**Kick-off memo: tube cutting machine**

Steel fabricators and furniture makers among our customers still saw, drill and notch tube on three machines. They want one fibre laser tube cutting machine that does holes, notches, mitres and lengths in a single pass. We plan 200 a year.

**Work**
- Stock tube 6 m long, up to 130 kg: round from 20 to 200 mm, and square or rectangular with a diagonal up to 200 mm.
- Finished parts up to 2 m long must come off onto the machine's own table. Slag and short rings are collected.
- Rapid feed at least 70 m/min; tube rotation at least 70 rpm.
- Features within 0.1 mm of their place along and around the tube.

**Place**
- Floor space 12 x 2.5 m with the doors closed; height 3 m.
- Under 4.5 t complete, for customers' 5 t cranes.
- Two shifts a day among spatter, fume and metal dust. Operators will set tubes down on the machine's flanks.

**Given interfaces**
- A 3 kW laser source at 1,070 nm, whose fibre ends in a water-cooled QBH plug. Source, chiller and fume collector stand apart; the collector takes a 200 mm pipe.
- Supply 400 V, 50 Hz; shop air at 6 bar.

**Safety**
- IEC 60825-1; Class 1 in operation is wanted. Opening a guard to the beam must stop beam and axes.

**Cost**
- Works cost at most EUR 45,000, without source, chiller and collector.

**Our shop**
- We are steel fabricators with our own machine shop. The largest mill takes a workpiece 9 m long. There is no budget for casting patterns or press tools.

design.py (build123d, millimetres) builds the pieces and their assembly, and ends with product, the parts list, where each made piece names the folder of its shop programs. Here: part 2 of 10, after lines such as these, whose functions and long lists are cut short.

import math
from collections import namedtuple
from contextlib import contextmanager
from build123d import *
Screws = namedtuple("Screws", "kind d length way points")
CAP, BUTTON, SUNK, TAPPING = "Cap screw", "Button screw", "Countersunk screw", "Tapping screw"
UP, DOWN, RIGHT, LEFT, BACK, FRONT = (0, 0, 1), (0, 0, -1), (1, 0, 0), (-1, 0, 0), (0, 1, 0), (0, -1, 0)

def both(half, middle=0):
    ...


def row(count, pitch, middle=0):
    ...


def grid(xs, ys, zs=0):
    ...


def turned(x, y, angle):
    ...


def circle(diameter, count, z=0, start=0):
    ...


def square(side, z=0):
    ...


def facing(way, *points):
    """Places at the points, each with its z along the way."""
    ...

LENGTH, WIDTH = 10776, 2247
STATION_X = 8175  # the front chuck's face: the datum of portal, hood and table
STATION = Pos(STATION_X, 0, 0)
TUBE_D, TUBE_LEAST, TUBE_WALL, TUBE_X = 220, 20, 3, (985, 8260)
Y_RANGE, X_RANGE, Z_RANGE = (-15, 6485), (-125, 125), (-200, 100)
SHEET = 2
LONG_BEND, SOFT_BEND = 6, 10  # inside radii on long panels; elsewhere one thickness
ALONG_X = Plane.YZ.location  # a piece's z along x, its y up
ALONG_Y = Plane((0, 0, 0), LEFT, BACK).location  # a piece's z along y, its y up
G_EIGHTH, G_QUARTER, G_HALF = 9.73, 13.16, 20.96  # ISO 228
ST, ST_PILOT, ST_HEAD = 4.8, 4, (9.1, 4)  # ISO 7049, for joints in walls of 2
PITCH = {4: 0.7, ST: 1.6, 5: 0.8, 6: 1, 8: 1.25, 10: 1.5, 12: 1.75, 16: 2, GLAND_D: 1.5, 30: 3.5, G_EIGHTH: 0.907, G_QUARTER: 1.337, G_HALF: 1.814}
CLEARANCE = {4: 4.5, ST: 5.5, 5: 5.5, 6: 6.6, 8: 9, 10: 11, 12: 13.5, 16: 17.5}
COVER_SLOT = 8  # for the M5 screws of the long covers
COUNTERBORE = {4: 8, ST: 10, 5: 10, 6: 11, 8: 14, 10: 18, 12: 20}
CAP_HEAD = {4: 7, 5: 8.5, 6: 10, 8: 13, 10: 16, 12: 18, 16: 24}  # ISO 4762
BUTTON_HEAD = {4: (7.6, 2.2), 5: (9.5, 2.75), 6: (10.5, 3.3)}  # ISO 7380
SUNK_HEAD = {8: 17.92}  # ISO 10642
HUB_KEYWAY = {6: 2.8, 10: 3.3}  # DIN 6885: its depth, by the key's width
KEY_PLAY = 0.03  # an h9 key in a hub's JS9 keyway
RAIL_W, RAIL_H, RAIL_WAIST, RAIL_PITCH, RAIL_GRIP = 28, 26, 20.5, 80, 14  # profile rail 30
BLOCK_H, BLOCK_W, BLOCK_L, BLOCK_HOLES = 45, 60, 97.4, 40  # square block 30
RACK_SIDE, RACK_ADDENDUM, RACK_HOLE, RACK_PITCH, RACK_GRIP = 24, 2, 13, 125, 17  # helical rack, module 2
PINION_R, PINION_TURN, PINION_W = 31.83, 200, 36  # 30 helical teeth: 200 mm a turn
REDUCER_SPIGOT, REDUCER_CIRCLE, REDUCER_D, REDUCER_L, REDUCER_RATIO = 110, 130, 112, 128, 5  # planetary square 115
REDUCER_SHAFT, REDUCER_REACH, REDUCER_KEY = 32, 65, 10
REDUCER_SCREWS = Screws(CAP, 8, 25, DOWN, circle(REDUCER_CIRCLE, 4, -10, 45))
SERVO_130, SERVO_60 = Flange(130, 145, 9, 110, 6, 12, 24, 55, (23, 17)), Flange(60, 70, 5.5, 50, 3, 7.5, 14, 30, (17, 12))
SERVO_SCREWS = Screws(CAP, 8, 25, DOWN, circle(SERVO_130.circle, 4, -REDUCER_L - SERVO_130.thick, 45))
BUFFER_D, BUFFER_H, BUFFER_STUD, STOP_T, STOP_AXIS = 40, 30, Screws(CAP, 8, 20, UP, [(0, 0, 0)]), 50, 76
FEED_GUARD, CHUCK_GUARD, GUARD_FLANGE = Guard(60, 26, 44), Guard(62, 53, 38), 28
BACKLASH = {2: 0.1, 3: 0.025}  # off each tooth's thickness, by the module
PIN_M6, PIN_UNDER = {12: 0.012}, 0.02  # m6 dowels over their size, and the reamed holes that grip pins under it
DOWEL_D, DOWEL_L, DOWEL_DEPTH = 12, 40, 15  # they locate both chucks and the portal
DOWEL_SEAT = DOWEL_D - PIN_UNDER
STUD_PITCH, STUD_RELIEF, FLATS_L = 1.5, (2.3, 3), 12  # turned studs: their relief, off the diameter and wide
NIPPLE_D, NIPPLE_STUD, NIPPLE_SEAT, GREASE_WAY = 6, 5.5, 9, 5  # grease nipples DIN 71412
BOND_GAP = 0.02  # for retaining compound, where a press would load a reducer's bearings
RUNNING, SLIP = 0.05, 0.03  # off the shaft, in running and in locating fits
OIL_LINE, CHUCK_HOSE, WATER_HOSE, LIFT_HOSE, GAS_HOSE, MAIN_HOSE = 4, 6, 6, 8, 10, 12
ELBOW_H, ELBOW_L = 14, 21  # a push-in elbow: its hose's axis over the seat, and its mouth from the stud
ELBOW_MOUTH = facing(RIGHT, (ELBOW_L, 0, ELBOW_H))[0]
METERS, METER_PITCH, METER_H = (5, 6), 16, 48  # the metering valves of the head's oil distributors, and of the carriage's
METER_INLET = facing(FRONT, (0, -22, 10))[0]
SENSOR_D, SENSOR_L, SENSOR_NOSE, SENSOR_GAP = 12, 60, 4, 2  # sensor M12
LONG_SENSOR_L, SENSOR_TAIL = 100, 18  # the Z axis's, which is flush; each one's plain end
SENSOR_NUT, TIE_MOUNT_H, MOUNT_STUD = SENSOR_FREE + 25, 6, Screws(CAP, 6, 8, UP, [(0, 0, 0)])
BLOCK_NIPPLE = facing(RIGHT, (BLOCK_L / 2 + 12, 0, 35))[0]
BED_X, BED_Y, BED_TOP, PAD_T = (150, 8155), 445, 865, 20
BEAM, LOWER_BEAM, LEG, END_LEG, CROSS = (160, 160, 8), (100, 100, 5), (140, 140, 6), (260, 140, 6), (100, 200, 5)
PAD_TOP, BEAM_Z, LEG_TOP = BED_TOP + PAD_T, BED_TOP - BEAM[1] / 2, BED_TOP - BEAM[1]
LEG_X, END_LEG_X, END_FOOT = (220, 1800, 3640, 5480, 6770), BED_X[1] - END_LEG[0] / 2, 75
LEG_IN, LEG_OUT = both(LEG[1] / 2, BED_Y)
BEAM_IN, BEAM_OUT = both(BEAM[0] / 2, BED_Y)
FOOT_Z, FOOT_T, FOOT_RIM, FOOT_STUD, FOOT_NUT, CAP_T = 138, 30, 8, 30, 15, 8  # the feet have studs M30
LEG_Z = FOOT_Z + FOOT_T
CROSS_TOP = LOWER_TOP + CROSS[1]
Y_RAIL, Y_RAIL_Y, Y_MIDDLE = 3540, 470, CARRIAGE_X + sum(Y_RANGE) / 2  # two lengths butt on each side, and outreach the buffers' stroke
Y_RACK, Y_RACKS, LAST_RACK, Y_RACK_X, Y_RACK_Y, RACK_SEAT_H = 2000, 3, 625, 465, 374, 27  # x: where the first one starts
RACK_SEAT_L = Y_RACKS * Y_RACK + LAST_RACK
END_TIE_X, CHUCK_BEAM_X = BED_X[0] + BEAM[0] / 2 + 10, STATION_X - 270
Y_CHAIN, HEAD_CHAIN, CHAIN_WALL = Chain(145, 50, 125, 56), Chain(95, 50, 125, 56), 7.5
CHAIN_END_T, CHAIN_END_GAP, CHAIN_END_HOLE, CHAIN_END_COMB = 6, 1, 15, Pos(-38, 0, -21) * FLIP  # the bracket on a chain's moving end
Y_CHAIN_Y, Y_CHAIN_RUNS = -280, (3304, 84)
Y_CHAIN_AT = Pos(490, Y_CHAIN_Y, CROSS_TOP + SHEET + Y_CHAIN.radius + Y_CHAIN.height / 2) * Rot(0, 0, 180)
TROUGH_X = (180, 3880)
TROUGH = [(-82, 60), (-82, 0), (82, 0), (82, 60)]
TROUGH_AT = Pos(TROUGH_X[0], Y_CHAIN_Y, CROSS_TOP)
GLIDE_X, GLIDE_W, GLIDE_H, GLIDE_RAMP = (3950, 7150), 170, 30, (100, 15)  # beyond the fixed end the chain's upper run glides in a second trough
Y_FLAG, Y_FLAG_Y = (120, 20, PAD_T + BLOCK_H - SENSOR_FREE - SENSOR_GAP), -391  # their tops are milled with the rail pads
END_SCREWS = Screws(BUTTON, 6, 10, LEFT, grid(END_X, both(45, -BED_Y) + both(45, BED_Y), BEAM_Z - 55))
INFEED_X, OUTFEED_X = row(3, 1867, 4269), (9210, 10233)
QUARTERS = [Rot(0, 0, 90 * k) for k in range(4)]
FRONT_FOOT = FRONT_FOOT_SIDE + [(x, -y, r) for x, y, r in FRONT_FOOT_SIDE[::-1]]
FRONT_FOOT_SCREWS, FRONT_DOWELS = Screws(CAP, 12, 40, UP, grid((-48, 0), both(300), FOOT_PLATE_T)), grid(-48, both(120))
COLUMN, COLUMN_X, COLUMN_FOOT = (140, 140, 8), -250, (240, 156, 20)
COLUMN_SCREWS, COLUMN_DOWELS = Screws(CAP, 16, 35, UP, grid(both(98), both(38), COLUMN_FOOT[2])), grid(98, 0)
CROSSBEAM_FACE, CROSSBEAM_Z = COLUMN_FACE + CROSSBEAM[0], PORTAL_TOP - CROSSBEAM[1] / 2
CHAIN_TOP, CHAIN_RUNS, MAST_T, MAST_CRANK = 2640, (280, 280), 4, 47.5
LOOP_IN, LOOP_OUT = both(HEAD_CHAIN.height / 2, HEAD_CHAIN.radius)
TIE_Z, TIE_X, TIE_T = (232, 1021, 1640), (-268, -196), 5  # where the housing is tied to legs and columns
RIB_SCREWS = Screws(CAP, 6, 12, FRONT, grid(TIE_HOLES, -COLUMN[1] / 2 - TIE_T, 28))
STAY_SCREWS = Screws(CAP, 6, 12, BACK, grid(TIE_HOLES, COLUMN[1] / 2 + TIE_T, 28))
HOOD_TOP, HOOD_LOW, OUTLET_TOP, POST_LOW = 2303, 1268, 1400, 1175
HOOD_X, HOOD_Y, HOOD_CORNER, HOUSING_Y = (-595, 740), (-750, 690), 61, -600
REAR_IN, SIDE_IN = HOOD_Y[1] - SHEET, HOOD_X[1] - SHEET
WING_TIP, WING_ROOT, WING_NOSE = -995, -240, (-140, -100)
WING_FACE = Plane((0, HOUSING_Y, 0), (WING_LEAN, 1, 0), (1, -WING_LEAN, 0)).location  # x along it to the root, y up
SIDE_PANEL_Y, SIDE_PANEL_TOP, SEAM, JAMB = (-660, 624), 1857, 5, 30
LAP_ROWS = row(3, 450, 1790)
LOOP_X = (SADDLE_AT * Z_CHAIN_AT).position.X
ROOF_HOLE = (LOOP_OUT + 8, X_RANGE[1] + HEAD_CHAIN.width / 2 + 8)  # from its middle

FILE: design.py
SHUTTER, SHUTTER_AT = (2 * ROOF_HOLE[0] + 30, 2 * (ROOF_HOLE[1] + X_RANGE[1]) + 8, 14), Pos(LOOP_X, 0, HOOD_TOP - 5)
SHUTTER_SCREWS = Screws(BUTTON, 4, 5, RIGHT, grid(MAST_T + SHEET - LOOP_IN, both(22), -24))
FUME_D, FUME_T, FUME_AT, FUME_Y, FUME_WALL_Y, FUME_CLEAR = 200, 3, (185, 1250), (346, 747), 546, (300, 1135)
STRIP_LEAD, SWITCH_LEAD = Pos(sum(WING_NOSE) / 2, WING_TIP, 1140) * ALONG_Y, WING_FACE * Pos(-84, 1400)
GROMMET = (16, 11, 21, 18)  # hole, bore, rim and barb
RIB_MOUNT = Pos(WING_ROOT / 2, HOUSING_Y - 30, TIE_T) * QUARTERS[1]

# ---- Doors
WINDOW_X, GUIDE, GROOVE, DOOR_T, DOOR_Y, DOOR_H, DOOR_LIFT = (25, 605), (25, 55), 10, 4, -701, 590, 420
DOOR_X, DOOR_Z, GUIDE_L = sum(WINDOW_X) / 2, HOOD_LOW + 8, DOOR_H + DOOR_LIFT + 16
DOOR_AT = Pos(DOOR_X, DOOR_Y + DOOR_T / 2, DOOR_Z) * ALONG_Y  # the middle of its lower edge, on its inner face
DOOR_W = WINDOW_X[1] - WINDOW_X[0] + 2 * GROOVE - 0.6
GUIDE_BACK = HOOD_Y[0] + SHEET + GUIDE[1]
GROOVE_Y, GROOVE_W, GROOVE_L = DOOR_Y - HOOD_Y[0] - SHEET, DOOR_T + 1, DOOR_H + DOOR_LIFT + 2
GUIDES = [Pos(x, HOOD_Y[0] + SHEET, HOOD_LOW + GUIDE_L / 2) * Rot(0, turn, 0) for x, turn in zip(WINDOW_X, (180, 0))]
GUIDE_SCREWS = Screws(BUTTON, 5, 12, FRONT, grid(GUIDE[0] / 2, -SHEET, both(470)))
PANE = (both(262), (58, 560), 6)
PANE_SCREWS = Screws(BUTTON, 4, 10, UP, grid(both(215), both(241, sum(PANE[1]) / 2), PANE[2]))
HANDLE_L, HANDLE_REACH, HANDLE_Y, TAB_T = 460, 95, 31, 4
HANDLE_SCREWS = Screws(BUTTON, 6, 16, UP, grid(both(190), HANDLE_Y, 0))
GUIDE_TAB_SCREWS = Screws(BUTTON, 4, 12, BACK, grid(GUIDE[0] / 2, GUIDE[1] + TAB_T, both(11, -470)))
STRUT_X, STRUT_LOW, STRUT_L = WINDOW_X[1] - 16, HOOD_LOW + GUIDE_L / 2 - 470, 540
MAGNET_SCREWS = Screws(BUTTON, 4, 8, UP, grid(DOOR_X - WINDOW_X[0] - 15, both(11, STRUT_LOW - DOOR_Z), 4))
SWITCH_SOCKET = facing(BACK, (0, 29, 7))[0]
SWITCH_SEATS, INTERLOCK_SCREWS = Screws(BUTTON, 4, 8, UP, grid(0, both(11), TAB_T)), Screws(TAPPING, ST, 9.5, UP, grid(0, both(11), 3))
PANEL_SWITCH_AT, PANEL_MAGNET_AT = Pos(HOOD_X[1] - 45, 480), Pos(HOOD_X[1] - 18, 480, OUTLET_TOP + SHEET)
SWITCH_H, PANEL_MAGNET_H = 13, 35
LATCH_Z, LATCH_REACH, LATCH_BORE, CAM_Z = 1566, 27, 19, -14.2
CAM_SCREW = Screws(BUTTON, 4, 8, DOWN, [(0, 0, CAM_Z - 3)])
SIDE_LATCH_Y = (SIDE_PANEL_Y[0] + JAMB + LATCH_REACH, SIDE_PANEL_Y[1] - JAMB - LATCH_REACH)
PANEL_PINS = [Pos(HOOD_X[1], y, 1800) * ALONG_X for y in (SIDE_PANEL_Y[0] + JAMB / 2, SIDE_PANEL_Y[1] - JAMB / 2)]
PIN_HOLE, PIN_SLOT = 6.5, 10  # one pin stands in a hole, the other in a slot
REAR_DOORS = {"Cabinet": ((5, 645), (1460, 2250)), "Valve": ((-520, -45), (300, 860))}  # their openings in x and z
DOOR_LAP, DOOR_DEPTH, HINGE_D, HINGE_L, HINGE_INSET, DOOR_SWING = 15, 20, 12, 80, 90, 143

# ---- Cabinet and valve plate
CABINET_X, CABINET_Y, CABINET_Z = (CROSSBEAM_FACE, 670), 440, (1424, 2290)
CABINET = [(CABINET_X[0] - 32, REAR_IN - SHEET), (CABINET_X[0], REAR_IN - SHEET), (CABINET_X[0], CABINET_Y), (CABINET_X[1], CABINET_Y),
    (CABINET_X[1], REAR_IN - SHEET), (CABINET_X[1] + 32, REAR_IN - SHEET)]
CABINET_SCREWS = Screws(CAP, 8, 12, RIGHT, grid(CABINET_X[0] + SHEET, both(75, 565), both(85, CROSSBEAM_Z)))
REAR_SCREWS = Screws(TAPPING, ST, 9.5, BACK, grid((CABINET_X[0] - 20, CABINET_X[1] + 20), HOOD_Y[1], both(260, 1860)) + grid(HOOD_X[1] - 21, HOOD_Y[1],
    LAP_ROWS))
REAR_STAY_SCREWS = Screws(BUTTON, 5, 8, BACK, grid(sum(TIE_X) / 2, HOOD_Y[1], [z + 28 for z in TIE_Z]))
FUME_SCREWS = Screws(TAPPING, ST, 9.5, DOWN, grid((30, 340, 630), FUME_WALL_Y + 22, CABINET_Z[0] - 2 * SHEET))
GEAR_PLATE, GEAR_PLATE_T, GEAR_PLATE_RISE = (600, 790), 3, 24
GEAR_PLATE_AT = Pos(sum(CABINET_X) / 2, CABINET_Y + SHEET + GEAR_PLATE_RISE, 1855) * ALONG_Y
GEAR_PLATE_SCREWS = Screws(TAPPING, ST, 9.5, UP, grid(both(GEAR_PLATE[0] / 2 + 16), both(360), GEAR_PLATE_T - GEAR_PLATE_RISE))
Drive = namedtuple("Drive", "width height depth rating grams places")
SERVO_DRIVES = {"Large drive": Drive(110, 260, 195, "3 kW, 400 V", 4500, (190, 65, -60)),
    "Small drive": Drive(80, 180, 180, "1 kW, 400 V", 2000, (-170,)), "Z drive": Drive(40, 168, 180, "0.4 kW, 230 V", 1000, (-245,))}
DRIVE_TOP, DIN_ROWS, DIN_RAILS = 95, (270, -295), {"Din rail": 540, "Long din rail": 590}
DIN_PLACES = [Pos(x, y) for x, y in zip((-20, 0), DIN_ROWS)]
DIN_SCREWS = Screws(BUTTON, 5, 8, UP, grid(both(200), 0, 1))
LASER_LOCK = ("LOCK_1A", "LOCK_1B", "LOCK_2A", "LOCK_2B")  # the source's two interlock channels, each through a contact of the safety relay
AUXILIARY, LOW_MAINS, FIELD_FEEDS = ("+24V_AUX", "GND"), ("4L", "4N", "PE"), ("+24V_FIELD_A", "+24V_FIELD_B", "+24V_FIELD_C")
TERMINAL_GROUPS = {  # the nets along the row, one to a terminal; terminals of one net are bridged
    "loop": ("S22", "S12"), "links": ("DOOR_2", "DOOR_1", "END_2", "END_1", "STOP_2", "STOP_1"), "safety": ("S21", "S11", *LASER_LOCK),
    "supply": (*AUXILIARY, "GND", "GND"), "field": ("+24V_NODE", *FIELD_FEEDS, "GND_FIELD"), "earth": ("PE",) * 8, "mains": ("4N", "4L")}
TERMINALS, TERMINAL_PITCH = sum(TERMINAL_GROUPS.values(), ()), 6.2
TERMINALS_X = row(len(TERMINALS), TERMINAL_PITCH)
FED_GROUPS = {name: TERMINALS_X[TERMINALS.index(nets[0])] + TERMINAL_PITCH * (len(nets) - 1) / 2 for name, nets in TERMINAL_GROUPS.items() if name != "links"}
Device = namedtuple("Device", "width height depth sold_as grams rail x")
DEVICES = {
    "Breaker": Device(53.4, 85, 68, "circuit breaker, 3 poles, C 20 A, 400 V", 330, 0, 125),
    "Contactor": Device(55, 114, 130, "contactor, 4 poles, 32 A, coil 24 V", 900, 0, 55),
    "Control breaker": Device(35.6, 85, 68, "circuit breaker, 2 poles, C 6 A, 230 V", 220, 0, -5),
    "Power supply": Device(85, 125, 128, "power supply 230 V to 24 V, 20 A", 1300, 0, -90),
    "Fuse module": Device(60, 90, 90, "modular electronic fuse 24 V, one feed with channels of 2, 2, 3, 3 and 4 A, one with three of 4 A", 300, 0, -175),
    "Safety relay": Device(45, 100, 115, "safety relay, two channels, force-guided contacts, three instant and two delayed 0.5 s, 24 V", 290, 0, -235),
    "Terminal row": Device(len(TERMINALS) * TERMINAL_PITCH, 60, 60, f"row of {len(TERMINALS)} three-wire push-in terminals 4 mm2 with bridges, 32 A", 420, 1, 116),
    "Bus module": Device(70, 90, 60, "field bus coupler with 8 inputs, 8 outputs and two of 0 to 10 V, 24 V", 310, 1, -194),
    "Head controller": Device(60, 90, 60, "field bus height and focus controller for the cutting head, 24 V 30 W", 280, 1, -262),
    "Main switch": Device(72, 90, 60, "switch disconnector, 4 poles and earth terminal, 40 A, with door shaft", 360, 1, 257)}
DUCT_H = {"Top duct": 60, "Middle duct": 80, "Bottom duct": 60, "Riser duct": 80}
DUCT_W, DUCT_ROWS, DUCT_X = 40, (372, 165, -205), (-295, 255)
RISER_X, RISER_Y = DUCT_X[1] + DUCT_W / 2, (DUCT_ROWS[-1] - DUCT_W / 2, DUCT_ROWS[0] + DUCT_W / 2)
WIRE_LEVEL, CABLE_LEVEL = 43, 128  # over the plate: the wires in the ducts, and the cables that leave the cabinet
BOARD, BOARD_AT = (160, 72, 1.6), Pos(-72, DIN_ROWS[1], 20)
HEADER_H = 9.2
BOARD_PLUGS = {  # their middles, and the nets on their pins
    "J1": ((62, 25), ("+24V", "GND", "SAFE")),
    "J2": ((-45, 25), ("LASER_ON", "O2_ON", "N2_ON", "POWER_SET", "GAS_SET", "GND", "LASER_OK", "Y_IN", "X_IN", "Z_IN")),
    "J3": ((58, -25), ("EMIT", "POWER", "READY", "GND")),
    "J4": ((22, -25), ("VCC", "O2", "GND", "N2", "PRESSURE")),
    **{f"J{5 + k}": ((-15 - 24 * k, -25), ("VCC", "GND", f"{axis}_HOME")) for k, axis in enumerate("YXZ")}}
EARTH_Y, TERMINAL_FRONT = 55, 7.5 + DEVICES["Terminal row"].depth
TERMINAL_CLAMPS = {"cabinet": (DEVICES["Terminal row"].height / 2, WIRE_LEVEL, BACK), "upper": (9, TERMINAL_FRONT, UP), "lower": (-9, TERMINAL_FRONT, UP)}  # y, z, way out
UPPER_X, LOWER_X = ([size.x for size in DEVICES.values() if size.rail == rail] for rail in (0, 1))
DUCTS = {  # where fingers are broken out of the lower and of the upper wall
    "Top duct": (UPPER_X, ()),
    "Middle duct": ([x for size in SERVO_DRIVES.values() for x in size.places], UPPER_X),
    "Bottom duct": ([LOWER_X[0] + x for x in FED_GROUPS.values()] + LOWER_X[1:3] + [BOARD_AT.position.X + BOARD_PLUGS[j][0][0] for j in ("J1", "J2")], ())}
RISER_GAPS = ((EARTH_Y,), DUCT_ROWS)
ENTRY_BORES = {"Head": 22, "Mains": 13, "Carriage": 20, "Front": 20, "Valves": 21}  # from the top
ENTRY, ENTRY_PITCH, ENTRY_WINDOW = (40, 220, 17), 38, (both(22), both(96))
ENTRY_AT = Pos(CABINET_X[0], GEAR_PLATE_AT.position.Y + CABLE_LEVEL, 1542) * ALONG_X
ENTRY_ROWS = dict(zip(ENTRY_BORES, row(len(ENTRY_BORES), -ENTRY_PITCH)))
ENTRY_SCREWS = Screws(TAPPING, ST, 25, DOWN, grid(ENTRY[0] - 8, both(70), -ENTRY[2]))
FILTER_SIDE, FILTER_HOLE, FILTER_OUT, FILTER_IN, FAN_SIDE, FAN_IN = 250, 223, 30, 12, 200, 60
FAN_AT, FILTER_AT = Pos(-110, -270), Pos(120, 270)  # in the door: the shop's air is blown in under the drives, and leaves at the top
FAN_LEAD, SWITCH_HANDLE_AT = facing(LEFT, (-FAN_SIDE / 2, 85, -25))[0], Pos(DEVICES["Main switch"].x, DIN_ROWS[1])
INTERLOCK_ENTRY = Pos(CABINET_X[1], 630, CABINET_Z[0] + 26) * ALONG_X
STUD_COLLAR, STUD_Z = 3, 1800  # the earth studs of cabinet and door; the strap leaves along their x
EARTH_STUDS = [Plane((x, y, STUD_Z), DOWN, way).location for x, y, way in (
    (CABINET_X[1] - SHEET, 650, LEFT), (CABINET_X[1] - 60, HOOD_Y[1] + DOOR_DEPTH - SHEET, FRONT))]
VALVE_PLATE, VALVE_PLATE_Z = (480, 410, 5), 495
VALVE_PLATE_AT = Pos(-275, LEG_OUT + VALVE_PLATE[2], VALVE_PLATE_Z) * ALONG_Y
VALVE_PLATE_SCREWS = Screws(CAP, 6, 12, BACK, grid((-258, -50), LEG_OUT + VALVE_PLATE[2], both(192, VALVE_PLATE_Z)))
LUG_T = 4
SERVICES = {  # x, y, and how far their screws are apart
    "Oil pump": (122, -70, 197), "Air unit": (-120, 120, 120), "Valve terminal": (122, 165, 210), "Gas valve block": (-120, -140, 160)}
PUMP_MOUTHS, PUMP_LEAD = facing(BACK, *grid(66, 36, (20, 38, 105)), (48, 36, 105)), facing(LEFT, (-80, 80, 60))[0]
AIR_MOUTH, TERMINAL_INLET = facing(RIGHT, (92, 45, 50))[0], facing(LEFT, (-100, 0, 50))[0]
AIR_SOCKET = facing(BACK, (52, 72, 100))[0]  # of the switch that reports the supply's pressure
GRIP_REGULATOR_AT, GRIP_REGULATOR_STUD = Pos(-100, BEAM_OUT, BEAM_Z) * ALONG_Y, 10  # behind the valves' door
GRIP_STATIONS = {"close": 0, "open": 40}  # one for each line of the front chuck; opening is set to 2.5 bar, so that any grip can pilot the lock valve
GRIP_MOUTHS = {channel: facing(RIGHT, *grid(35, y, (17, 39))) for channel, y in GRIP_STATIONS.items()}  # in, out
GRIP_SOCKET = facing(RIGHT, (27, GRIP_STATIONS["close"], 65))[0]
GAS_MOUTH, GAS_SOCKET = facing(FRONT, (43, -44, 20))[0], facing(BACK, (43, 37, 80))[0]
VALVES = dict(zip(("lift 1", "lift 2", "lift 3", "rear chuck", "lift 4", "lift 5", "front chuck", "supply"), row(8, -23)))

# ---- Console
ARM, ARM_TOP, ARM_PLATE, ARM_ANGLE, ARM_L = (60, 60, 3), 1113, (170, 110, 8), 55, 400
ARM_AT = WING_FACE * Pos(-289, TIE_Z[1] + TIE_T + ARM_PLATE[1] / 2)
ARM_SCREWS = Screws(CAP, 8, 20, UP, grid(both(70), both(43), ARM_PLATE[2]))
CONSOLE_AT, CONSOLE_W, TRAY_Y, TRAY_H, CONSOLE_BACK = Pos(65, -1238, ARM_TOP), 306, -262, 25, 62  # from the foot of the button panel
SCREEN, SCREEN_TILT, SCREEN_FOOT = (310, 513, 30), 13.5, (27, 81)
SCREEN_AT = Pos(0, *SCREEN_FOOT) * Rot(90 - SCREEN_TILT, 0, 0) * Pos(0, SCREEN[1] / 2 + 2)
EASEL_TOP = tuple(a + b for a, b in zip(SCREEN_FOOT, turned(0, 340, -SCREEN_TILT)))
CONSOLE_TOP = [EASEL_TOP, SCREEN_FOOT, (0, SCREEN_FOOT[1]), (0, TRAY_H), (TRAY_Y, TRAY_H), (TRAY_Y, 0)]
CONSOLE_BASE, CONSOLE_T = [(TRAY_Y + 3, 0), (CONSOLE_BACK, 0), (CONSOLE_BACK, 195)], 4
SCREEN_SCREWS = Screws(BUTTON, 4, 8, DOWN, square(100, -SHEET))  # VESA 100
STOP_BUTTON_AT = Pos(0, 0, 54) * Rot(90, 0, 0)
ARM_TUBE_AT = ARM_AT * Pos(0, ARM_TOP - ARM[1] / 2 - ARM_AT.position.Z, ARM_PLATE[2]) * Rot(0, -ARM_ANGLE, 0)
ARM_OUTLET, ARM_OUTLET_D = facing(BACK, (0, ARM[1] / 2, ARM_L - 45))[0], 30
SCREEN_SOCKETS = facing(FRONT, *grid(both(45), -SCREEN[1] / 2, 12))
PLUG_HOLES, PLUG_HOLE_D = [(socket.position.X, 14.5, SCREEN_FOOT[1]) for socket in SCREEN_SOCKETS], 20

# ---- Unloading table; x from the front chuck's face
TABLE_X, TABLE_Y = (3, LENGTH - STATION_X), (-500, 565)
CASTOR_H, CASTOR_D, CASTOR_TRAIL, CASTOR_X, SOLE_T = 85, 63, 24, -24, 10
STEM_D, STEM_L, STEM_NUT, SOLE_Z = 16, 50, 8, CASTOR_H + 20  # the table is levelled on its castors' stems, by 8 each way
DOCK_X, DOCK_T = (15, 95), 10  # its first tie is a flat bar, which lies on tongues of the bed's end foot plates
DOCK_SHOULDER, DOCK_THREAD, DOCK_HEAD = (16, 20), (12, 18), (24, 11)  # two shoulder screws ISO 7379 hold it in line with the bed
DOCK_HOLES, DOCK_SEAT = grid(sum(DOCK_X) / 2, both(410), LEG_Z + DOCK_T), DOCK_SHOULDER[1] - DOCK_T + 0.5
TABLE_POST, TABLE_RAIL, TABLE_TIE, TABLE_BEARER = (100, 40, 3), (50, 200, 3), (50, 50, 3), (100, 50, 3)
TABLE_POSTS_X = (55, 660, 1330, TABLE_X[1] - SHEET - TABLE_POST[0] / 2)
CASTORS_X = TABLE_POSTS_X[:1] + TABLE_POSTS_X[2:]
TABLE_POSTS_Y = (TABLE_Y[0] + SHEET + TABLE_POST[1] / 2, TABLE_Y[1] - SHEET - TABLE_POST[1] / 2)
TABLE_RAIL_Z, DECK_END, RIB_T = 707, TABLE_X[1] - 25, 4
DECK_FRONT, DECK_RIDGE = (-487, 914), (420, 1170)
DECK = [(TABLE_Y[1], 730), (TABLE_Y[1], DECK_RIDGE[1]), DECK_RIDGE, DECK_FRONT, (DECK_FRONT[0], 856)]
TABLE_RAILS_Y = (DECK_FRONT[0] + SHEET + TABLE_RAIL[0] / 2, TABLE_Y[1] - SHEET - TABLE_RAIL[0] / 2)
SLOPE = math.atan2(DECK_RIDGE[1] - DECK_FRONT[1], DECK_RIDGE[0] - DECK_FRONT[0])
SLOPE_AT = Pos(0, 0, DECK_FRONT[1] - DECK_FRONT[0] * math.tan(SLOPE)) * Rot(math.degrees(SLOPE), 0, 0)  # on the deck, under the tube
JAW_ROOM, RIBS_X = 77, (80, 660, 1500)
BEARER_X = (TABLE_POSTS_X[1] - 40, TABLE_POSTS_X[3] + 40)
DECK_HOLES = row(3, 1180, 1330)
TABLE_THREAD = 5
DECK_SCREWS = [Screws(BUTTON, TABLE_THREAD, 8, way, grid(DECK_HOLES, y, 880)) for way, y in ((FRONT, DECK_FRONT[0]), (BACK, TABLE_Y[1]))]
SLAG_HOLE, STRIP = ((160, 495), both(130)), (400, 90, 3)  # centred under the tube, so that rings of the largest one fall through
STRIPS = [SLOPE_AT * Pos(295, y) for y in both(SLAG_HOLE[1][1] + STRIP[1] / 2)]
STRIP_PLUGS = grid(row(3, 180), 0)
SKIRT_ROWS, SKIRT_TOP = (130, 660), (719, 747)
SKIRT_SCREWS = {
    "Front skirt": Screws(BUTTON, TABLE_THREAD, 8, FRONT, grid(CASTORS_X, TABLE_Y[0], SKIRT_ROWS)),
    "End skirt": Screws(BUTTON, TABLE_THREAD, 8, RIGHT, grid(TABLE_X[1], TABLE_POSTS_Y, SKIRT_ROWS)),
    "Rear skirt": Screws(BUTTON, TABLE_THREAD, 8, BACK, grid(TABLE_POSTS_X[1::2], TABLE_Y[1], SKIRT_ROWS))}

# ---- Cable ways
LADDER_Y, LADDER_T, LADDER_LUG = 580, 3, 16
LADDER, LADDER_TAIL = ((-586, TIE_X[0]), (TIE_Z[1] - LADDER_LUG, 1900)), 58  # the tail leads down to the gland plate
TAIL_RUNGS, RUNGS, TOP_RUNG, LADDER_ENTRY_X = row(5, 130, 660), row(4, 120, 1230), 1860, -365
LANES = {"Mains": -568, "Supply": -544, "Infeed": -502, "Services": -500, "Carriage": -470, "Front": -440, "Outfeed": -410, "Head": -345,
    "Chuck air": -385, "Valves": -438}
BRIDGE, BRIDGE_FOOT = (176, 35, 40, 4), 20  # length, height, width and thickness
BRIDGES = [Pos(-462, y, BED_TOP) for y in (BED_Y, -BED_Y)]
BRIDGES += [Pos(x - STATION_X, y, CROSS_TOP) * Rot(0, 0, 90) for x, y in ((END_LEG_X, 285), (LEG_X[3] + 25, 15))]
BRIDGES += [Plane((CHUCK_BEAM_X - BEAM[0] / 2 - STATION_X, 0, BED_TOP - 10), BACK, LEFT).location]
GLAND_PLATE, GLAND_LIP = (LADDER[0], (LADDER_Y - 6, 662)), 40
GLAND_AT, CLAMP_AXIS, CLAMP_BORES = Pos(LANES["Mains"], 612), 12, {"Line clamp": 13.5, "Cable clamp": 10.5}
LINE_CLAMPS = {name: Plane((x, GLAND_PLATE[1][1], 26), UP, BACK).location for name, x in zip(CLAMP_BORES, (LANES["Supply"], -300))}
CABLE_TRAY, CABLE_TRAY_L = [(-40, 25), (-40, 0), (40, 0), (40, 25)], INFEED_X[1] - INFEED_X[0]
CABLE_TRAYS = [Pos(x - 650, 330, CROSS_TOP) for x in INFEED_X] + [Pos(TROUGH_X[1], Y_CHAIN_Y, CROSS_TOP)]
CABLE_TRAYS += [Pos(OUTFEED_X[0] - 750, TABLE_RAILS_Y[1] - TABLE_RAIL[0] / 2 + CABLE_TRAY[0][0], TABLE_RAIL_Z)]
TRAY_TIES, TRAY_LANE, LOOP_TIE_X = (190, 335, 480, 850, 1120, 1500, 1770), 19, 60  # along the tray; a lane from its middle; a wheel motor's tie from its axle

# ---- Carts
DUST_AT, DUST_L, DUST_W, DUST_H = Pos(320, -110, CASTOR_H), 460, 440, 180
DUST_CASTORS = grid(both(DUST_L / 2 - 35), both(DUST_W / 2 - 35))
SLAG_AT, SLAG_L, SLAG_W, SLAG_H = STATION * Pos(355, 0, 22), 416, 800, 660
SLAG_WHEEL, SLAG_AXLE_D = (80, 12.3, 24), 12
SLAG_AXLE_END = SLAG_L / 2 + SHEET + SLAG_WHEEL[2] + 1
AXLE_SCREW = Screws(BUTTON, 6, 12, UP, [(0, 0, SLAG_AXLE_END)])
SLAG_AXLES = [Pos(0, y, SLAG_WHEEL[0] / 2 - SLAG_AT.position.Z) * ALONG_X for y in both(300)]


# ---- Features
CUT = Mode.SUBTRACT
LOW = (Align.CENTER, Align.CENTER, Align.MIN)


def block(xs, ys, zs, mode=Mode.ADD):
    """A box between two values on each axis."""
    with Locations((min(xs), min(ys), min(zs))):
        Box(*(abs(b - a) for a, b in (xs, ys, zs)), align=Align.MIN, mode=mode)


def disc(diameter, z0, z1, at=((0, 0),), mode=Mode.ADD):
    """A cylinder from z0 to z1 at each place."""
    with Locations(*at), Locations((0, 0, min(z0, z1))):
        Cylinder(diameter / 2, abs(z1 - z0), align=LOW, mode=mode)


def bore(diameter, z0, z1, at=((0, 0),)):
    disc(diameter, z0, z1, at, CUT)


def prism(sketch, axis, start, end, mode=Mode.ADD):
    """Extrudes a sketch in (y, z) along X, in (x, z) along Y, or in (x, y) along Z."""
    low, high = sorted((start, end))
    plane = {"X": Plane.YZ.offset(low), "Y": Plane.XZ.offset(-high), "Z": Plane.XY.offset(low)}[axis]
    extrude(plane * sketch, high - low, dir=plane.z_dir, mode=mode)


def outline(corners):
    """A polygon of (u, v) or (u, v, radius)."""
    with BuildSketch() as sketch:
        Polygon(*[c[:2] for c in corners], align=None)
        for corner in corners:
            if len(corner) > 2:
                fillet(sketch.vertices().sort_by_distance((*corner[:2], 0))[0], corner[2])
    return sketch.sketch


def rounded(us, vs, radius):
    return outline([(us[0], vs[0], radius), (us[1], vs[0], radius), (us[1], vs[1], radius), (us[0], vs[1], radius)])


def hexagon(flats):
    return outline([p[:2] for p in circle(flats / math.cos(math.pi / 6), 6)])


def folded(path, thick=SHEET, radius=None):
    """The section of a bent sheet: the path of (u, v) or (u, v, inside radius) is one face, and the metal lies to its left."""
    points, insides = [Vector(*p[:2]) for p in path], [p[2] if len(p) > 2 else radius or thick for p in path]
    lefts = [Vector(a.Y - b.Y, b.X - a.X).normalized() for a, b in zip(points, points[1:])]
    face, back = [], []
    for point, inside, before, after in zip(points, insides, lefts[:1] + lefts, lefts + lefts[-1:]):
        other, turn = point + (before + after) * (thick / (1 + before.dot(after))), before.cross(after).Z
        radii = ((), ()) if abs(turn) < 1e-9 else ((inside + thick,), (inside,))[:: 1 if turn > 0 else -1]
        face.append((point.X, point.Y, *radii[0]))
        back.append((other.X, other.Y, *radii[1]))
    return outline(face + back[::-1])


def hollow_section(width, height, wall):
    with BuildSketch() as sketch:
        RectangleRounded(width, height, 2 * wall)
        RectangleRounded(width - 2 * wall, height - 2 * wall, wall, mode=CUT)
    return sketch.sketch


def gear_outline(module, teeth):
    """Involute teeth of 20 degrees, the first one on +x."""
    pitch = module * teeth / 2
    base, tip, root = pitch * math.cos(math.radians(20)), pitch + module, pitch - 1.25 * module

    def involute(r):
        angle = math.acos(min(base / r, 1))
        return math.tan(angle) - angle

    def point(r, tooth, side):
        half = (math.pi * module / 2 - BACKLASH[module]) / (2 * pitch) + involute(pitch) - involute(r)
        return turned(r, 0, 360 * tooth / teeth + side * math.degrees(half))

    foot, edges = max(base, root), []
    for k in range(teeth):
        for side in (-1, 1):
            edges.append(Edge.make_three_point_arc(*(point(r, k, side) for r in (foot, (foot + tip) / 2, tip))))
            if root < base:
                edges.append(Edge.make_line(point(root, k, side), point(base, k, side)))
        edges += [Edge.make_line(point(tip, k, -1), point(tip, k, 1)), Edge.make_line(point(root, k, 1), point(root, k + 1, -1))]
    return Face(Wire(edges))


def rack_gaps(module, gap_x, span, pitch_y, way):
    """The tooth gaps within a span of a rack along x, with one at gap_x; way: +1 if the teeth point to +y."""
    pitch, slope = math.pi * module, math.tan(math.radians(20))
    half = pitch / 4 + BACKLASH[module] / 2
    steps = range(math.ceil((span[0] - gap_x) / pitch), math.floor((span[1] - gap_x) / pitch) + 1)
    with BuildSketch() as sketch:
        with Locations(*[(gap_x + k * pitch, pitch_y) for k in steps]):
            Polygon(*[(s * (half + slope * h * module), way * h * module) for s, h in ((-1, -1.25), (1, -1.25), (1, 1.25), (-1, 1.25))], align=None)
    return sketch.sketch


def seats(screws, place=Location()):
    return [place * seat for seat in facing(screws.way, *screws.points)]


def drill(screws, place=Location()):
    """Clearance holes; place: where the screws' frame lies in the piece."""
    bore(CLEARANCE[screws.d], -screws.length, 0, seats(screws, place))


def level_slots(screws):
    """Level slots in an upright sheet; the screws' heads cover them."""
    for point in screws.points:
        extrude(Plane(point, UP, screws.way) * key_outline(CLEARANCE[screws.d], COVER_SLOT), -screws.length, mode=CUT)


def sink(screws, place=Location(), depth=None):
    """Clearance holes with counterbores."""
    drill(screws, place)
    bore(COUNTERBORE[screws.d], 0, depth or 2 * screws.d, seats(screws, place))


def countersink(screws, place=Location()):
    drill(screws, place)
    rim = SUNK_HEAD[screws.d] / 2
    with Locations(*seats(screws, place)):
        Cone(1, rim, rim - 1, align=(Align.CENTER, Align.CENTER, Align.MAX), mode=CUT)


def tap(screws, place=Location(), past=None):
    """Tapped or pilot holes, to three pitches past the screws' tips if not given."""
    bore(ST_PILOT if screws.kind == TAPPING else screws.d, -screws.length - (past or 3 * PITCH[screws.d]), 0, seats(screws, place))


def cut_tube(section, length, axis):
    """A length of hollow section from the origin along an axis."""
    with BuildPart() as tube:
        prism(hollow_section(*section), axis, 0, length)
    return tube.part


def sleeve(outside, inside, length):
    with BuildPart() as ring:
        disc(outside, 0, length)
        bore(inside, 0, length)
    return ring.part


def pan(width, height, depth):
    """A sheet pan with open corners, its face on z = 0."""
    for axis, across, along in (("Y", width, height), ("X", height, width)):
        prism(folded([(across / 2, -depth), (across / 2, 0), (-across / 2, 0), (-across / 2, -depth)]), axis, *both(along / 2 - 2.5 * SHEET))


def push_in(hose, mouths, length=ELBOW_L):
    """Push-in sockets for a hose, with their release collars."""
    disc(hose + 6, -length, -2.5, mouths)
    disc(hose + 4, -2.5, 0, mouths)
    bore(hose, max(-14, 2 - length), 0, mouths)
    if hose > LIFT_HOSE:  # a sleeve supports the larger hoses from inside
        disc(hose - 4, -length, 0, mouths)
    bore(0.55 * hose, -length, 0, mouths)


def swivels(hose, ports, mouths, depth):
    """Elbows or tees that stand on the ports; their passages go so deep below them."""
    for port in ports:
        extrude(port * hexagon(hose + 8), 5, dir=port.z_axis.direction)
    disc(hose + 7, 0, ELBOW_H + hose / 2 + 4, ports)
    push_in(hose, mouths)
    bore(hose - 1.5, -depth, ELBOW_H + hose / 2, ports)


def plug_socket(thread, mouths, length=12):
    """Round sockets for plugs of this thread."""
    disc(thread, -length, 0, mouths)
    bore(0.8 * thread, -9, 0, mouths)
    disc(0.6 * thread, -9, -1, mouths)


def mount_holes(*places):
    """M6, for the studs of tie mounts."""
    for place in places:
        tap(MOUNT_STUD, place)


def stud(d, length, place):
    """A fine thread that stands on a shoulder, with its relief and chamfer."""
    r, root, relief = d / 2, (d - STUD_RELIEF[0]) / 2, STUD_RELIEF[1]
    section = outline([(0, 0), (root, 0), (root, relief), (r, relief), (r, length - 1), (r - 1, length), (0, length)])
    revolve(place * Plane.XZ.location * section, Axis.Z)


def spanner_flats(across, span):
    for side in (-1, 1):
        block((side * across / 2, side * across), both(across), span, CUT)


# ---- Standard parts
def make_cap_screw(d, length):
    with BuildPart() as screw:
        disc(d, -length, 0)
        disc(CAP_HEAD[d], 0, d)
        chamfer(screw.edges().filter_by(GeomType.CIRCLE).sort_by(Axis.Z)[::3], 0.08 * d)
        prism(hexagon(0.8 * d), "Z", 0.45 * d, d, CUT)
    return screw.part


def make_button_screw(d, length):
    across, high = BUTTON_HEAD[d]
    with BuildPart() as screw:
        with BuildSketch(Plane.XZ):
            with BuildLine():
                Polyline((0.42 * d, high), (0, high), (0, -length), (d / 2, -length), (d / 2, 0), (across / 2, 0), (across / 2, 0.15 * high))
                RadiusArc((0.42 * d, high), (across / 2, 0.15 * high), 0.55 * across)
            make_face()
        revolve(axis=Axis.Z)
        prism(hexagon(0.62 * d), "Z", 0.35 * high, high, CUT)
    return screw.part


def make_sunk_screw(d, length):
    rim = SUNK_HEAD[d] / 2
    with BuildPart() as screw:
        revolve(Plane.XZ * outline([(0, 0), (0, -length), (d / 2, -length), (d / 2, d / 2 - rim), (rim, 0)]), Axis.Z)
        chamfer(screw.edges().filter_by(GeomType.CIRCLE).sort_by(Axis.Z)[0], 0.1 * d)
        prism(hexagon(0.62 * d), "Z", -0.4 * d, 0, CUT)
    return screw.part


def make_tapping_screw(length):
    rim, high = ST_HEAD[0] / 2, ST_HEAD[1]
    with BuildPart() as screw:
        with BuildSketch(Plane.XZ):
            with BuildLine():
                Polyline((3, high), (0, high), (0, -length), (0.5, -length), (ST / 2, 0.8 * ST - length), (ST / 2, 0), (rim, 0), (rim, high / 2))
                RadiusArc((3, high), (rim, high / 2), 2.2)
            make_face()
        revolve(axis=Axis.Z)
        for x, y in ((2.3, 0.5), (0.5, 2.3)):  # cross recess
            block(both(x), both(y), (high - 2.5, high), CUT)
    return screw.part


def make_grommet():
    hole, inside, rim, barb = (d / 2 for d in GROMMET)
    with BuildPart() as grommet:
        revolve(Plane.XZ * outline([(inside, 2, 0.8), (rim, 2, 0.8), (rim, 0), (hole, 0), (hole, -SHEET), (barb, -SHEET), (hole - 0.5, -6), (inside, -6)]), Axis.Z)
    return grommet.part


def make_nut(d, flats, height):
    with BuildPart() as nut:
        prism(hexagon(flats), "Z", 0, height)
        bore(d, 0, height)
    return nut.part


def key_outline(width, length, middle=0):
    with BuildSketch() as sketch:
        with Locations((0, middle)):
            SlotOverall(length, width, rotation=90)
    return sketch.sketch


def make_key(width, height, length):  # DIN 6885 A, lying along z, its underside on x = 0
    with BuildPart() as key:
        prism(key_outline(width, length), "X", 0, height)
    return key.part


def make_dowel(d, length, oversize=0):
    with BuildPart() as pin:
        disc(d + oversize, 0, length)
        chamfer(pin.edges().filter_by(GeomType.CIRCLE), 0.8)
    return pin.part


def make_foot_dowel():
    with BuildPart() as pin:
        add(make_dowel(DOWEL_D, DOWEL_L, PIN_M6[DOWEL_D]))
        bore(6, DOWEL_L - 12, DOWEL_L)  # M6, to draw it
    return pin.part


def make_grease_nipple():
    with BuildPart() as nipple:
        disc(NIPPLE_D, -NIPPLE_STUD, 0)
        prism(hexagon(7), "Z", 0, 3)
        revolve(Plane.XZ * outline([(0, 3), (3, 3), (2.45, 4.4), (2.45, 5.8), (3.25, 6.8), (3.25, 7.9), (1.6, 10.5), (0, 10.5)]), Axis.Z)
        bore(2.5, -NIPPLE_STUD, 9)
    return nipple.part


def rail_section(play=0):
    w, n, h = RAIL_W / 2 + play, RAIL_WAIST / 2 + play, RAIL_H
    side = [(w, -play), (w, 0.45 * h), (n, 0.58 * h), (n, 0.68 * h), (w, 0.8 * h), (w, 0.95 * h + play), (w - 0.05 * h, h + play)]
    return outline(side + [(-y, z) for y, z in side[::-1]])


def rail_screws(length, shank=30):
    return Screws(CAP, 8, shank, UP, grid(row(round(length / RAIL_PITCH), RAIL_PITCH), 0, RAIL_GRIP))


def block_screws(grip):
    return Screws(CAP, 8, grip + 9, UP, square(BLOCK_HOLES, BLOCK_H + grip))


def make_rail(length):
    with BuildPart() as rail:
        prism(rail_section(), "X", *both(length / 2))
        sink(rail_screws(length))
    return rail.part


def make_rail_block():  # its origin lies on the rail's underside
    with BuildPart() as carriage:
        block(both(35), both(BLOCK_W / 2), (6, BLOCK_H))
        chamfer(carriage.edges().filter_by(Axis.X).group_by(Axis.Z)[-1], 1)
        block(both(BLOCK_L / 2), both(BLOCK_W / 2 - 1), (6, BLOCK_H - 2))  # end caps with wipers
        prism(rail_section(0.05), "X", *both(BLOCK_L / 2), CUT)
        bore(8, -10, 0, square(BLOCK_HOLES, BLOCK_H))
        push_in(OIL_LINE, [BLOCK_NIPPLE], 12)
    return carriage.part


def rack_screws(length, shank=30):
    return Screws(CAP, 6, shank, UP, grid(row(length // RACK_PITCH, RACK_PITCH), RACK_HOLE, RACK_GRIP))


def make_rack(length):  # drawn up to its pitch line on y = 0, the teeth toward -y
    with BuildPart() as rack:
        block(both(length / 2), (0, RACK_SIDE - RACK_ADDENDUM), (0, RACK_SIDE))
        sink(rack_screws(length))
    return rack.part


def keyed_bore(d, key, span, gap=0):
    bore(d + gap, *span)
    block((0, d / 2 + HUB_KEYWAY[key]), both((key + KEY_PLAY) / 2), span, CUT)


def reducer_bore(length):
    keyed_bore(REDUCER_SHAFT, REDUCER_KEY, (0, length), BOND_GAP)  # keyed hub 32

def make_rack_pinion():  # drawn to its pitch circle
    with BuildPart() as pinion:
        disc(2 * PINION_R - 0.2, PINION_W - RACK_SIDE - 2, PINION_W)
        disc(52, 0, PINION_W)
        reducer_bore(PINION_W)
    return pinion.part


def servo_sockets(flange, length):
    """For power and for the encoder; they face the motor's back."""
    return facing(DOWN, *grid(both(0.14 * flange.side + 5), flange.side / 2 + 0.8 * flange.sockets[0], -0.45 * length))


def make_servo_case(flange, length):
    cover = 0.7 * flange.side
    with BuildPart() as case:
        block(both(flange.side / 2), both(flange.side / 2), (0.3 * cover - length, 0))
        chamfer(case.edges().filter_by(Axis.Z), 0.06 * flange.side)
        bore(2 * flange.hole, -length, -flange.thick, circle(flange.circle, 4, 0, 45))  # room for the screws
        block(both(cover / 2), both(cover / 2), (-length, 0.3 * cover - length))  # encoder cover
        disc(flange.spigot, 0, flange.lip)
        bore(flange.hole, -flange.thick, 0, circle(flange.circle, 4, 0, 45))
        for size, mouth in zip(flange.sockets, servo_sockets(flange, length)):
            x, y, z = mouth.position
            block(both(size / 2 + 1, x), (flange.side / 2 - 0.5, y + size / 2 + 1), (z + 12, z + 14 + size))
            plug_socket(size, [mouth])
        bore(flange.shaft + 0.2, -0.75 * length - 0.1, flange.lip)
    return case.part


def make_servo_shaft(flange, length):
    with BuildPart() as shaft:
        disc(flange.shaft, -0.75 * length, flange.reach)
        chamfer(shaft.edges().sort_by(Axis.Z)[-1], 0.5)
    return shaft.part


def make_reducer_case():
    with BuildPart() as case:
        block(both(57.5), both(57.5), (-10, 0))
        block(both(SERVO_130.side / 2), both(SERVO_130.side / 2), (-REDUCER_L, 26 - REDUCER_L))
        chamfer(case.edges().filter_by(Axis.Z), 6)
        disc(REDUCER_D, -REDUCER_L, 0)
        disc(REDUCER_SPIGOT - SLIP, 0, 12)
        drill(REDUCER_SCREWS)
        tap(SERVO_SCREWS)
        bore(SERVO_130.spigot, -REDUCER_L, 7 - REDUCER_L)
        bore(42.2, -REDUCER_L, -40)
        bore(REDUCER_SHAFT + 0.2, -40, 12)
    return case.part


def make_reducer_shaft():
    with BuildPart() as shaft:
        disc(REDUCER_SHAFT, -40, REDUCER_REACH)
        chamfer(shaft.edges().sort_by(Axis.Z)[-1], 1)
        prism(key_outline(REDUCER_KEY, 40, 42), "X", 0, REDUCER_SHAFT / 2 + 3)
    return shaft.part


def make_reducer_hub():
    with BuildPart() as hub:
        disc(42, 8 - REDUCER_L, -40.5)
        bore(SERVO_130.shaft, -REDUCER_L, 62 - REDUCER_L)
    return hub.part


def make_buffer(height):
    with BuildPart() as buffer:
        disc(BUFFER_D, 0, height)
        fillet(buffer.edges().sort_by(Axis.Z)[-1], 2)
        disc(BUFFER_STUD.d, -BUFFER_STUD.length, 0)
    return buffer.part


def make_air_elbow():
    with BuildPart() as elbow:
        disc(G_EIGHTH, -6, 0)
        swivels(CHUCK_HOSE, [Location()], [ELBOW_MOUTH], 6)
    return elbow.part


def make_oil_distributor(outlets, screws):
    half = len(outlets) * METER_PITCH / 2
    with BuildPart() as bar:
        block(both(half + 12), both(10), (0, 20))
        push_in(OIL_LINE, [METER_INLET], 22)
        push_in(OIL_LINE, outlets, METER_H - 10)
        bore(5, *both(half), facing(RIGHT, (0, 0, 10)))
        drill(screws)
    return bar.part


def make_limit_sensor(length=SENSOR_L, nose=SENSOR_NOSE, nut=SENSOR_NUT):  # from its face
    with BuildPart() as sensor:
        disc(SENSOR_D - 1.5, 0, length)
        disc(SENSOR_D, nose, length - SENSOR_TAIL)  # M12 x 1
        prism(hexagon(17), "Z", nut, nut + 4)  # lock nut
        plug_socket(12, [Pos(0, 0, length)])
    return sensor.part


def make_tie_mount():  # the bundle runs along x
    with BuildPart() as mount:
        prism(rounded(both(9), both(7), 2), "Z", 0, TIE_MOUNT_H)
        block(both(4), both(7), (2, TIE_MOUNT_H - 2), CUT)
        disc(MOUNT_STUD.d, -MOUNT_STUD.length, 0)
    return mount.part


def guard_screws(size):
    return Screws(CAP, 6, 12, UP, grid((size.reach - size.half) / 2, both(size.half + GUARD_FLANGE - 11), SHEET))


def pinion_guard(size):
    """A hood over a pinion on z, open toward the mesh on +x."""
    half, reach, depth = size
    side = [(half, depth), (half, 0), (half + GUARD_FLANGE, 0)]
    with BuildPart() as guard:
        prism(folded([(-y, z) for y, z in side[::-1]] + side), "X", 1.5 * SHEET - half, reach)
        prism(folded([(-half, 1), (-half, depth), (0, depth)]), "Y", *both(half - 1.5 * SHEET))
        drill(guard_screws(size))
    return guard.part


def make_feed_guard():
    return pinion_guard(FEED_GUARD)


def make_chuck_guard():
    return pinion_guard(CHUCK_GUARD)


def make_stop_block():
    with BuildPart() as stop:
        block((-STOP_T, 0), both(25), (0, STOP_AXIS + 24))
        tap(BUFFER_STUD, Pos(0, 0, STOP_AXIS) * ALONG_X)
    return stop.part


def make_tube():
    return sleeve(TUBE_D, TUBE_D - 2 * TUBE_WALL, TUBE_X[1] - TUBE_X[0])


# ---- Bed
def regulator_seat():
    """In the frame of a bed beam."""
    return Pos(STATION_X - BED_X[0], -BED_Y, -BEAM_Z) * GRIP_REGULATOR_AT


def make_bed_beam():
    with BuildPart() as beam:
        prism(hollow_section(*BEAM), "X", 0, BED_X[1] - BED_X[0])
        bore(GRIP_REGULATOR_STUD, -BEAM[2], 0, [regulator_seat()])  # M10, in both beams, so that one piece serves front and rear
    return beam.part


def make_lower_beam():
    return cut_tube(LOWER_BEAM, BED_X[1] - BED_X[0], "X")


def make_leg():
    return cut_tube(LEG, LEG_TOP - LEG_Z, "Z")


def make_end_leg():
    with BuildPart() as leg:
        prism(hollow_section(*END_LEG), "Z", 0, LEG_TOP - LEG_Z)
        for screws in (RIB_SCREWS, STAY_SCREWS):  # both sides alike, so that one leg serves front and rear
            tap(screws, Pos(STATION_X - END_LEG_X, 0, TIE_Z[0] - LEG_Z))
        tap(VALVE_PLATE_SCREWS, Pos(STATION_X - END_LEG_X, -BED_Y, -LEG_Z))
    return leg.part


def make_cross_member():
    return cut_tube(CROSS, 2 * LEG_IN, "Y")


def make_top_cross_member():
    return cut_tube(BEAM, 2 * BEAM_IN, "Y")


def make_foot_plate():
    with BuildPart() as plate:
        prism(rounded(both(LEG[0] / 2 + FOOT_RIM), both(LEG[1] / 2 + FOOT_RIM), FOOT_RIM), "Z", 0, FOOT_T)
        bore(FOOT_STUD, 0, FOOT_T)
    return plate.part


def dock_seat(side):
    """On top of the front (-1) or the rear (1) end foot plate."""
    x, y, _ = DOCK_HOLES[side > 0]
    return (STATION_X + x - END_LEG_X, y - side * BED_Y, FOOT_T)


def make_end_foot_plate():  # the front one, with its tongue under the table
    (left, right), (near, far), tip = both(END_LEG[0] / 2 + FOOT_RIM), both(END_LEG[1] / 2 + FOOT_RIM), STATION_X + DOCK_X[1] - END_LEG_X
    corners = [(left, near), (right, near), (right, 0), (tip, 0), (tip, far), (left, far)]
    with BuildPart() as plate:
        prism(outline([(*corner, FOOT_RIM) for corner in corners]), "Z", 0, FOOT_T)
        bore(FOOT_STUD, 0, FOOT_T, [(END_FOOT, 0)])
        bore(DOCK_THREAD[0], -FOOT_T, 0, [dock_seat(-1)])
        bore(DOCK_SHOULDER[0], -DOCK_SEAT, 0, [dock_seat(-1)])
    return plate.part


def make_rear_end_foot_plate():
    with BuildPart() as plate:
        add(make_end_foot_plate())
        mirror(about=Plane.XZ, mode=Mode.REPLACE)
    return plate.part


def make_levelling_foot():
    with BuildPart() as foot:
        revolve(Plane.XZ * outline([(0, 0), (76, 0), (76, 22, 5), (30, 28), (15, 45), (15, 200), (0, 200)]), Axis.Z)
        prism(hexagon(50), "Z", 72, 106)
        prism(hexagon(46), "Z", FOOT_Z - FOOT_NUT, FOOT_Z)  # lock nut
    return foot.part


def make_beam_cap():
    with BuildPart() as cap:
        prism(rounded(both(BEAM[0] / 2), both(BEAM[1] / 2), 2 * BEAM[2]), "Z", 0, CAP_T)
        tap(END_SCREWS, (Pos(BED_X[0] - CAP_T, BED_Y, BEAM_Z) * ALONG_X).inverse())
        bore(12, 0, CAP_T)  # vent for the furnace
    return cap.part


def make_rail_pad():
    with BuildPart() as pad:
        block(both(Y_RAIL + 10), both(25), (-PAD_T, 4))
        block(both(Y_RAIL + 10), (-25, RAIL_W / 2), (0, 4), CUT)  # rail bed 30, with its shoulder
        for x in both(Y_RAIL / 2):
            tap(rail_screws(Y_RAIL), Pos(x, 0, 0), PAD_T)
    return pad.part


def make_rack_seat():
    with BuildPart() as seat:
        block(both(RACK_SEAT_L / 2), (4, 34), (-RACK_SEAT_H, 3))
        block(both(RACK_SEAT_L / 2), (4, RACK_SIDE - RACK_ADDENDUM), (0, 3), CUT)  # the racks' backs lie on the shoulder
        tap(rack_screws(RACK_SEAT_L), past=RACK_SEAT_H)
    return seat.part


def make_chuck_pad(top=0):
    with BuildPart() as pad:
        prism(outline(FRONT_FOOT), "Z", -PAD_T, top)
        tap(FRONT_FOOT_SCREWS, past=PAD_T)
        bore(DOWEL_SEAT, -PAD_T, top, FRONT_DOWELS)
    return pad.part


def make_column_pad():
    with BuildPart() as pad:
        block(both(COLUMN_FOOT[0] / 2), both(62), (-PAD_T, 0))
        tap(COLUMN_SCREWS, past=PAD_T)
        bore(DOWEL_SEAT, -PAD_T, 0, COLUMN_DOWELS)
    return pad.part


def make_limit_flag():
    with BuildPart() as flag:
        block(both(Y_FLAG[0] / 2), both(Y_FLAG[1] / 2), (0, Y_FLAG[2]))
    return flag.part


def make_chain_trough():
    with BuildPart() as trough:
        prism(folded(TROUGH, SHEET, LONG_BEND), "X", 0, TROUGH_X[1] - TROUGH_X[0])
        tap(chain_screws(Y_CHAIN, Y_CHAIN_RUNS), TROUGH_AT.inverse() * Y_CHAIN_AT)
    return trough.part


def make_chain_glide():
    (near, far), (length, angle) = both(GLIDE_W / 2), GLIDE_RAMP
    x, z = turned(-length, 0, angle)
    with BuildPart() as glide:
        prism(folded([(near, GLIDE_H), (near, 0), (far, 0), (far, GLIDE_H)], SHEET, LONG_BEND), "X", 0, GLIDE_X[1] - GLIDE_X[0])
        prism(folded([(x - 10, z), (-10, 0), (0, 0)]), "Y", near + 10, far - 10)  # the ramp
    return glide.part


def chain_screws(chain, runs, inner=False):
    """Through the outer or the inner wall of the fixed end's bracket."""
    depth = (chain.height / 2 - CHAIN_WALL) * (1 if inner else -1)
    size = (TAPPING, ST, 16) if chain == Y_CHAIN else (BUTTON, 5, 12)
    return Screws(*size, DOWN if inner else UP, grid(20 - runs[0], both(chain.width / 2 - 20), depth - chain.radius))


def chain_comb(chain, runs):
    """The bar before the fixed end to which the cables are tied; they run along its x."""
    return Pos(-runs[0] - 24, 0, CHAIN_WALL + 2 - chain.radius - chain.height / 2)


def drag_chain(chain, runs, inner=False):
    """The bend is about y, toward +x; the fixed run lies below, the moving one above."""
    def band(height):
        r = chain.radius + height / 2
        with BuildSketch() as sketch:
            Circle(r)
            Circle(r - height, mode=CUT)
            Rectangle(r, 2 * r, align=(Align.MAX, Align.CENTER), mode=CUT)
            for run, z in zip(runs, both(chain.radius)):
                with Locations((-run / 2, z)):
                    Rectangle(run, height)
        return sketch.sketch

    room, bend = chain.width - 20, int(math.pi * chain.radius / chain.link)
    links = [Pos(-chain.link * (k + 0.5), 0, z) for run, z in zip(runs, both(chain.radius)) for k in range(int(run / chain.link) - 1)]
    links += [Rot(0, 180 * (k + 0.5) / bend, 0) * Pos(0, 0, chain.radius) for k in range(bend)]
    with BuildPart() as links_part:
        prism(band(chain.height), "Y", *both(chain.width / 2))
        prism(band(chain.height - 2 * CHAIN_WALL), "Y", *both(room / 2), CUT)
        with Locations(*links):  # the joints between the links' lids
            Box(4, room, chain.height + 4, mode=CUT)
        sink(chain_screws(chain, runs, inner), depth=chain.height)
        x, _, z = chain_comb(chain, runs).position
        for y in both(chain.width / 2 - 5):
            block((x - 6, -runs[0]), both(5, y), (z - 7, z))
        block((x - 6, x + 14), both(chain.width / 2), (z - 3, z))
        for y in row(int(room / 15), 15):  # the comb's gaps
            block((x - 6, x + 6), both(3, y), (z - 3, z), CUT)
    return links_part.part


def chain_end_at(chain, runs, inner=False):
    """The face of the moving end's bracket, over the outer or the inner wall of the last link."""
    return Pos(-runs[1], 0, chain.radius) * Rot(180 * inner, 0, 0) * Pos(0, 0, chain.height / 2 + CHAIN_END_GAP + CHAIN_END_T)


def chain_end_screws(chain):
    kind, d, length = (CAP, 6, 60) if chain == Y_CHAIN else (BUTTON, 5, 10)
    return Screws(kind, d, length, UP, grid(CHAIN_END_HOLE, both(chain.width / 2 - 20), length - CHAIN_END_T))
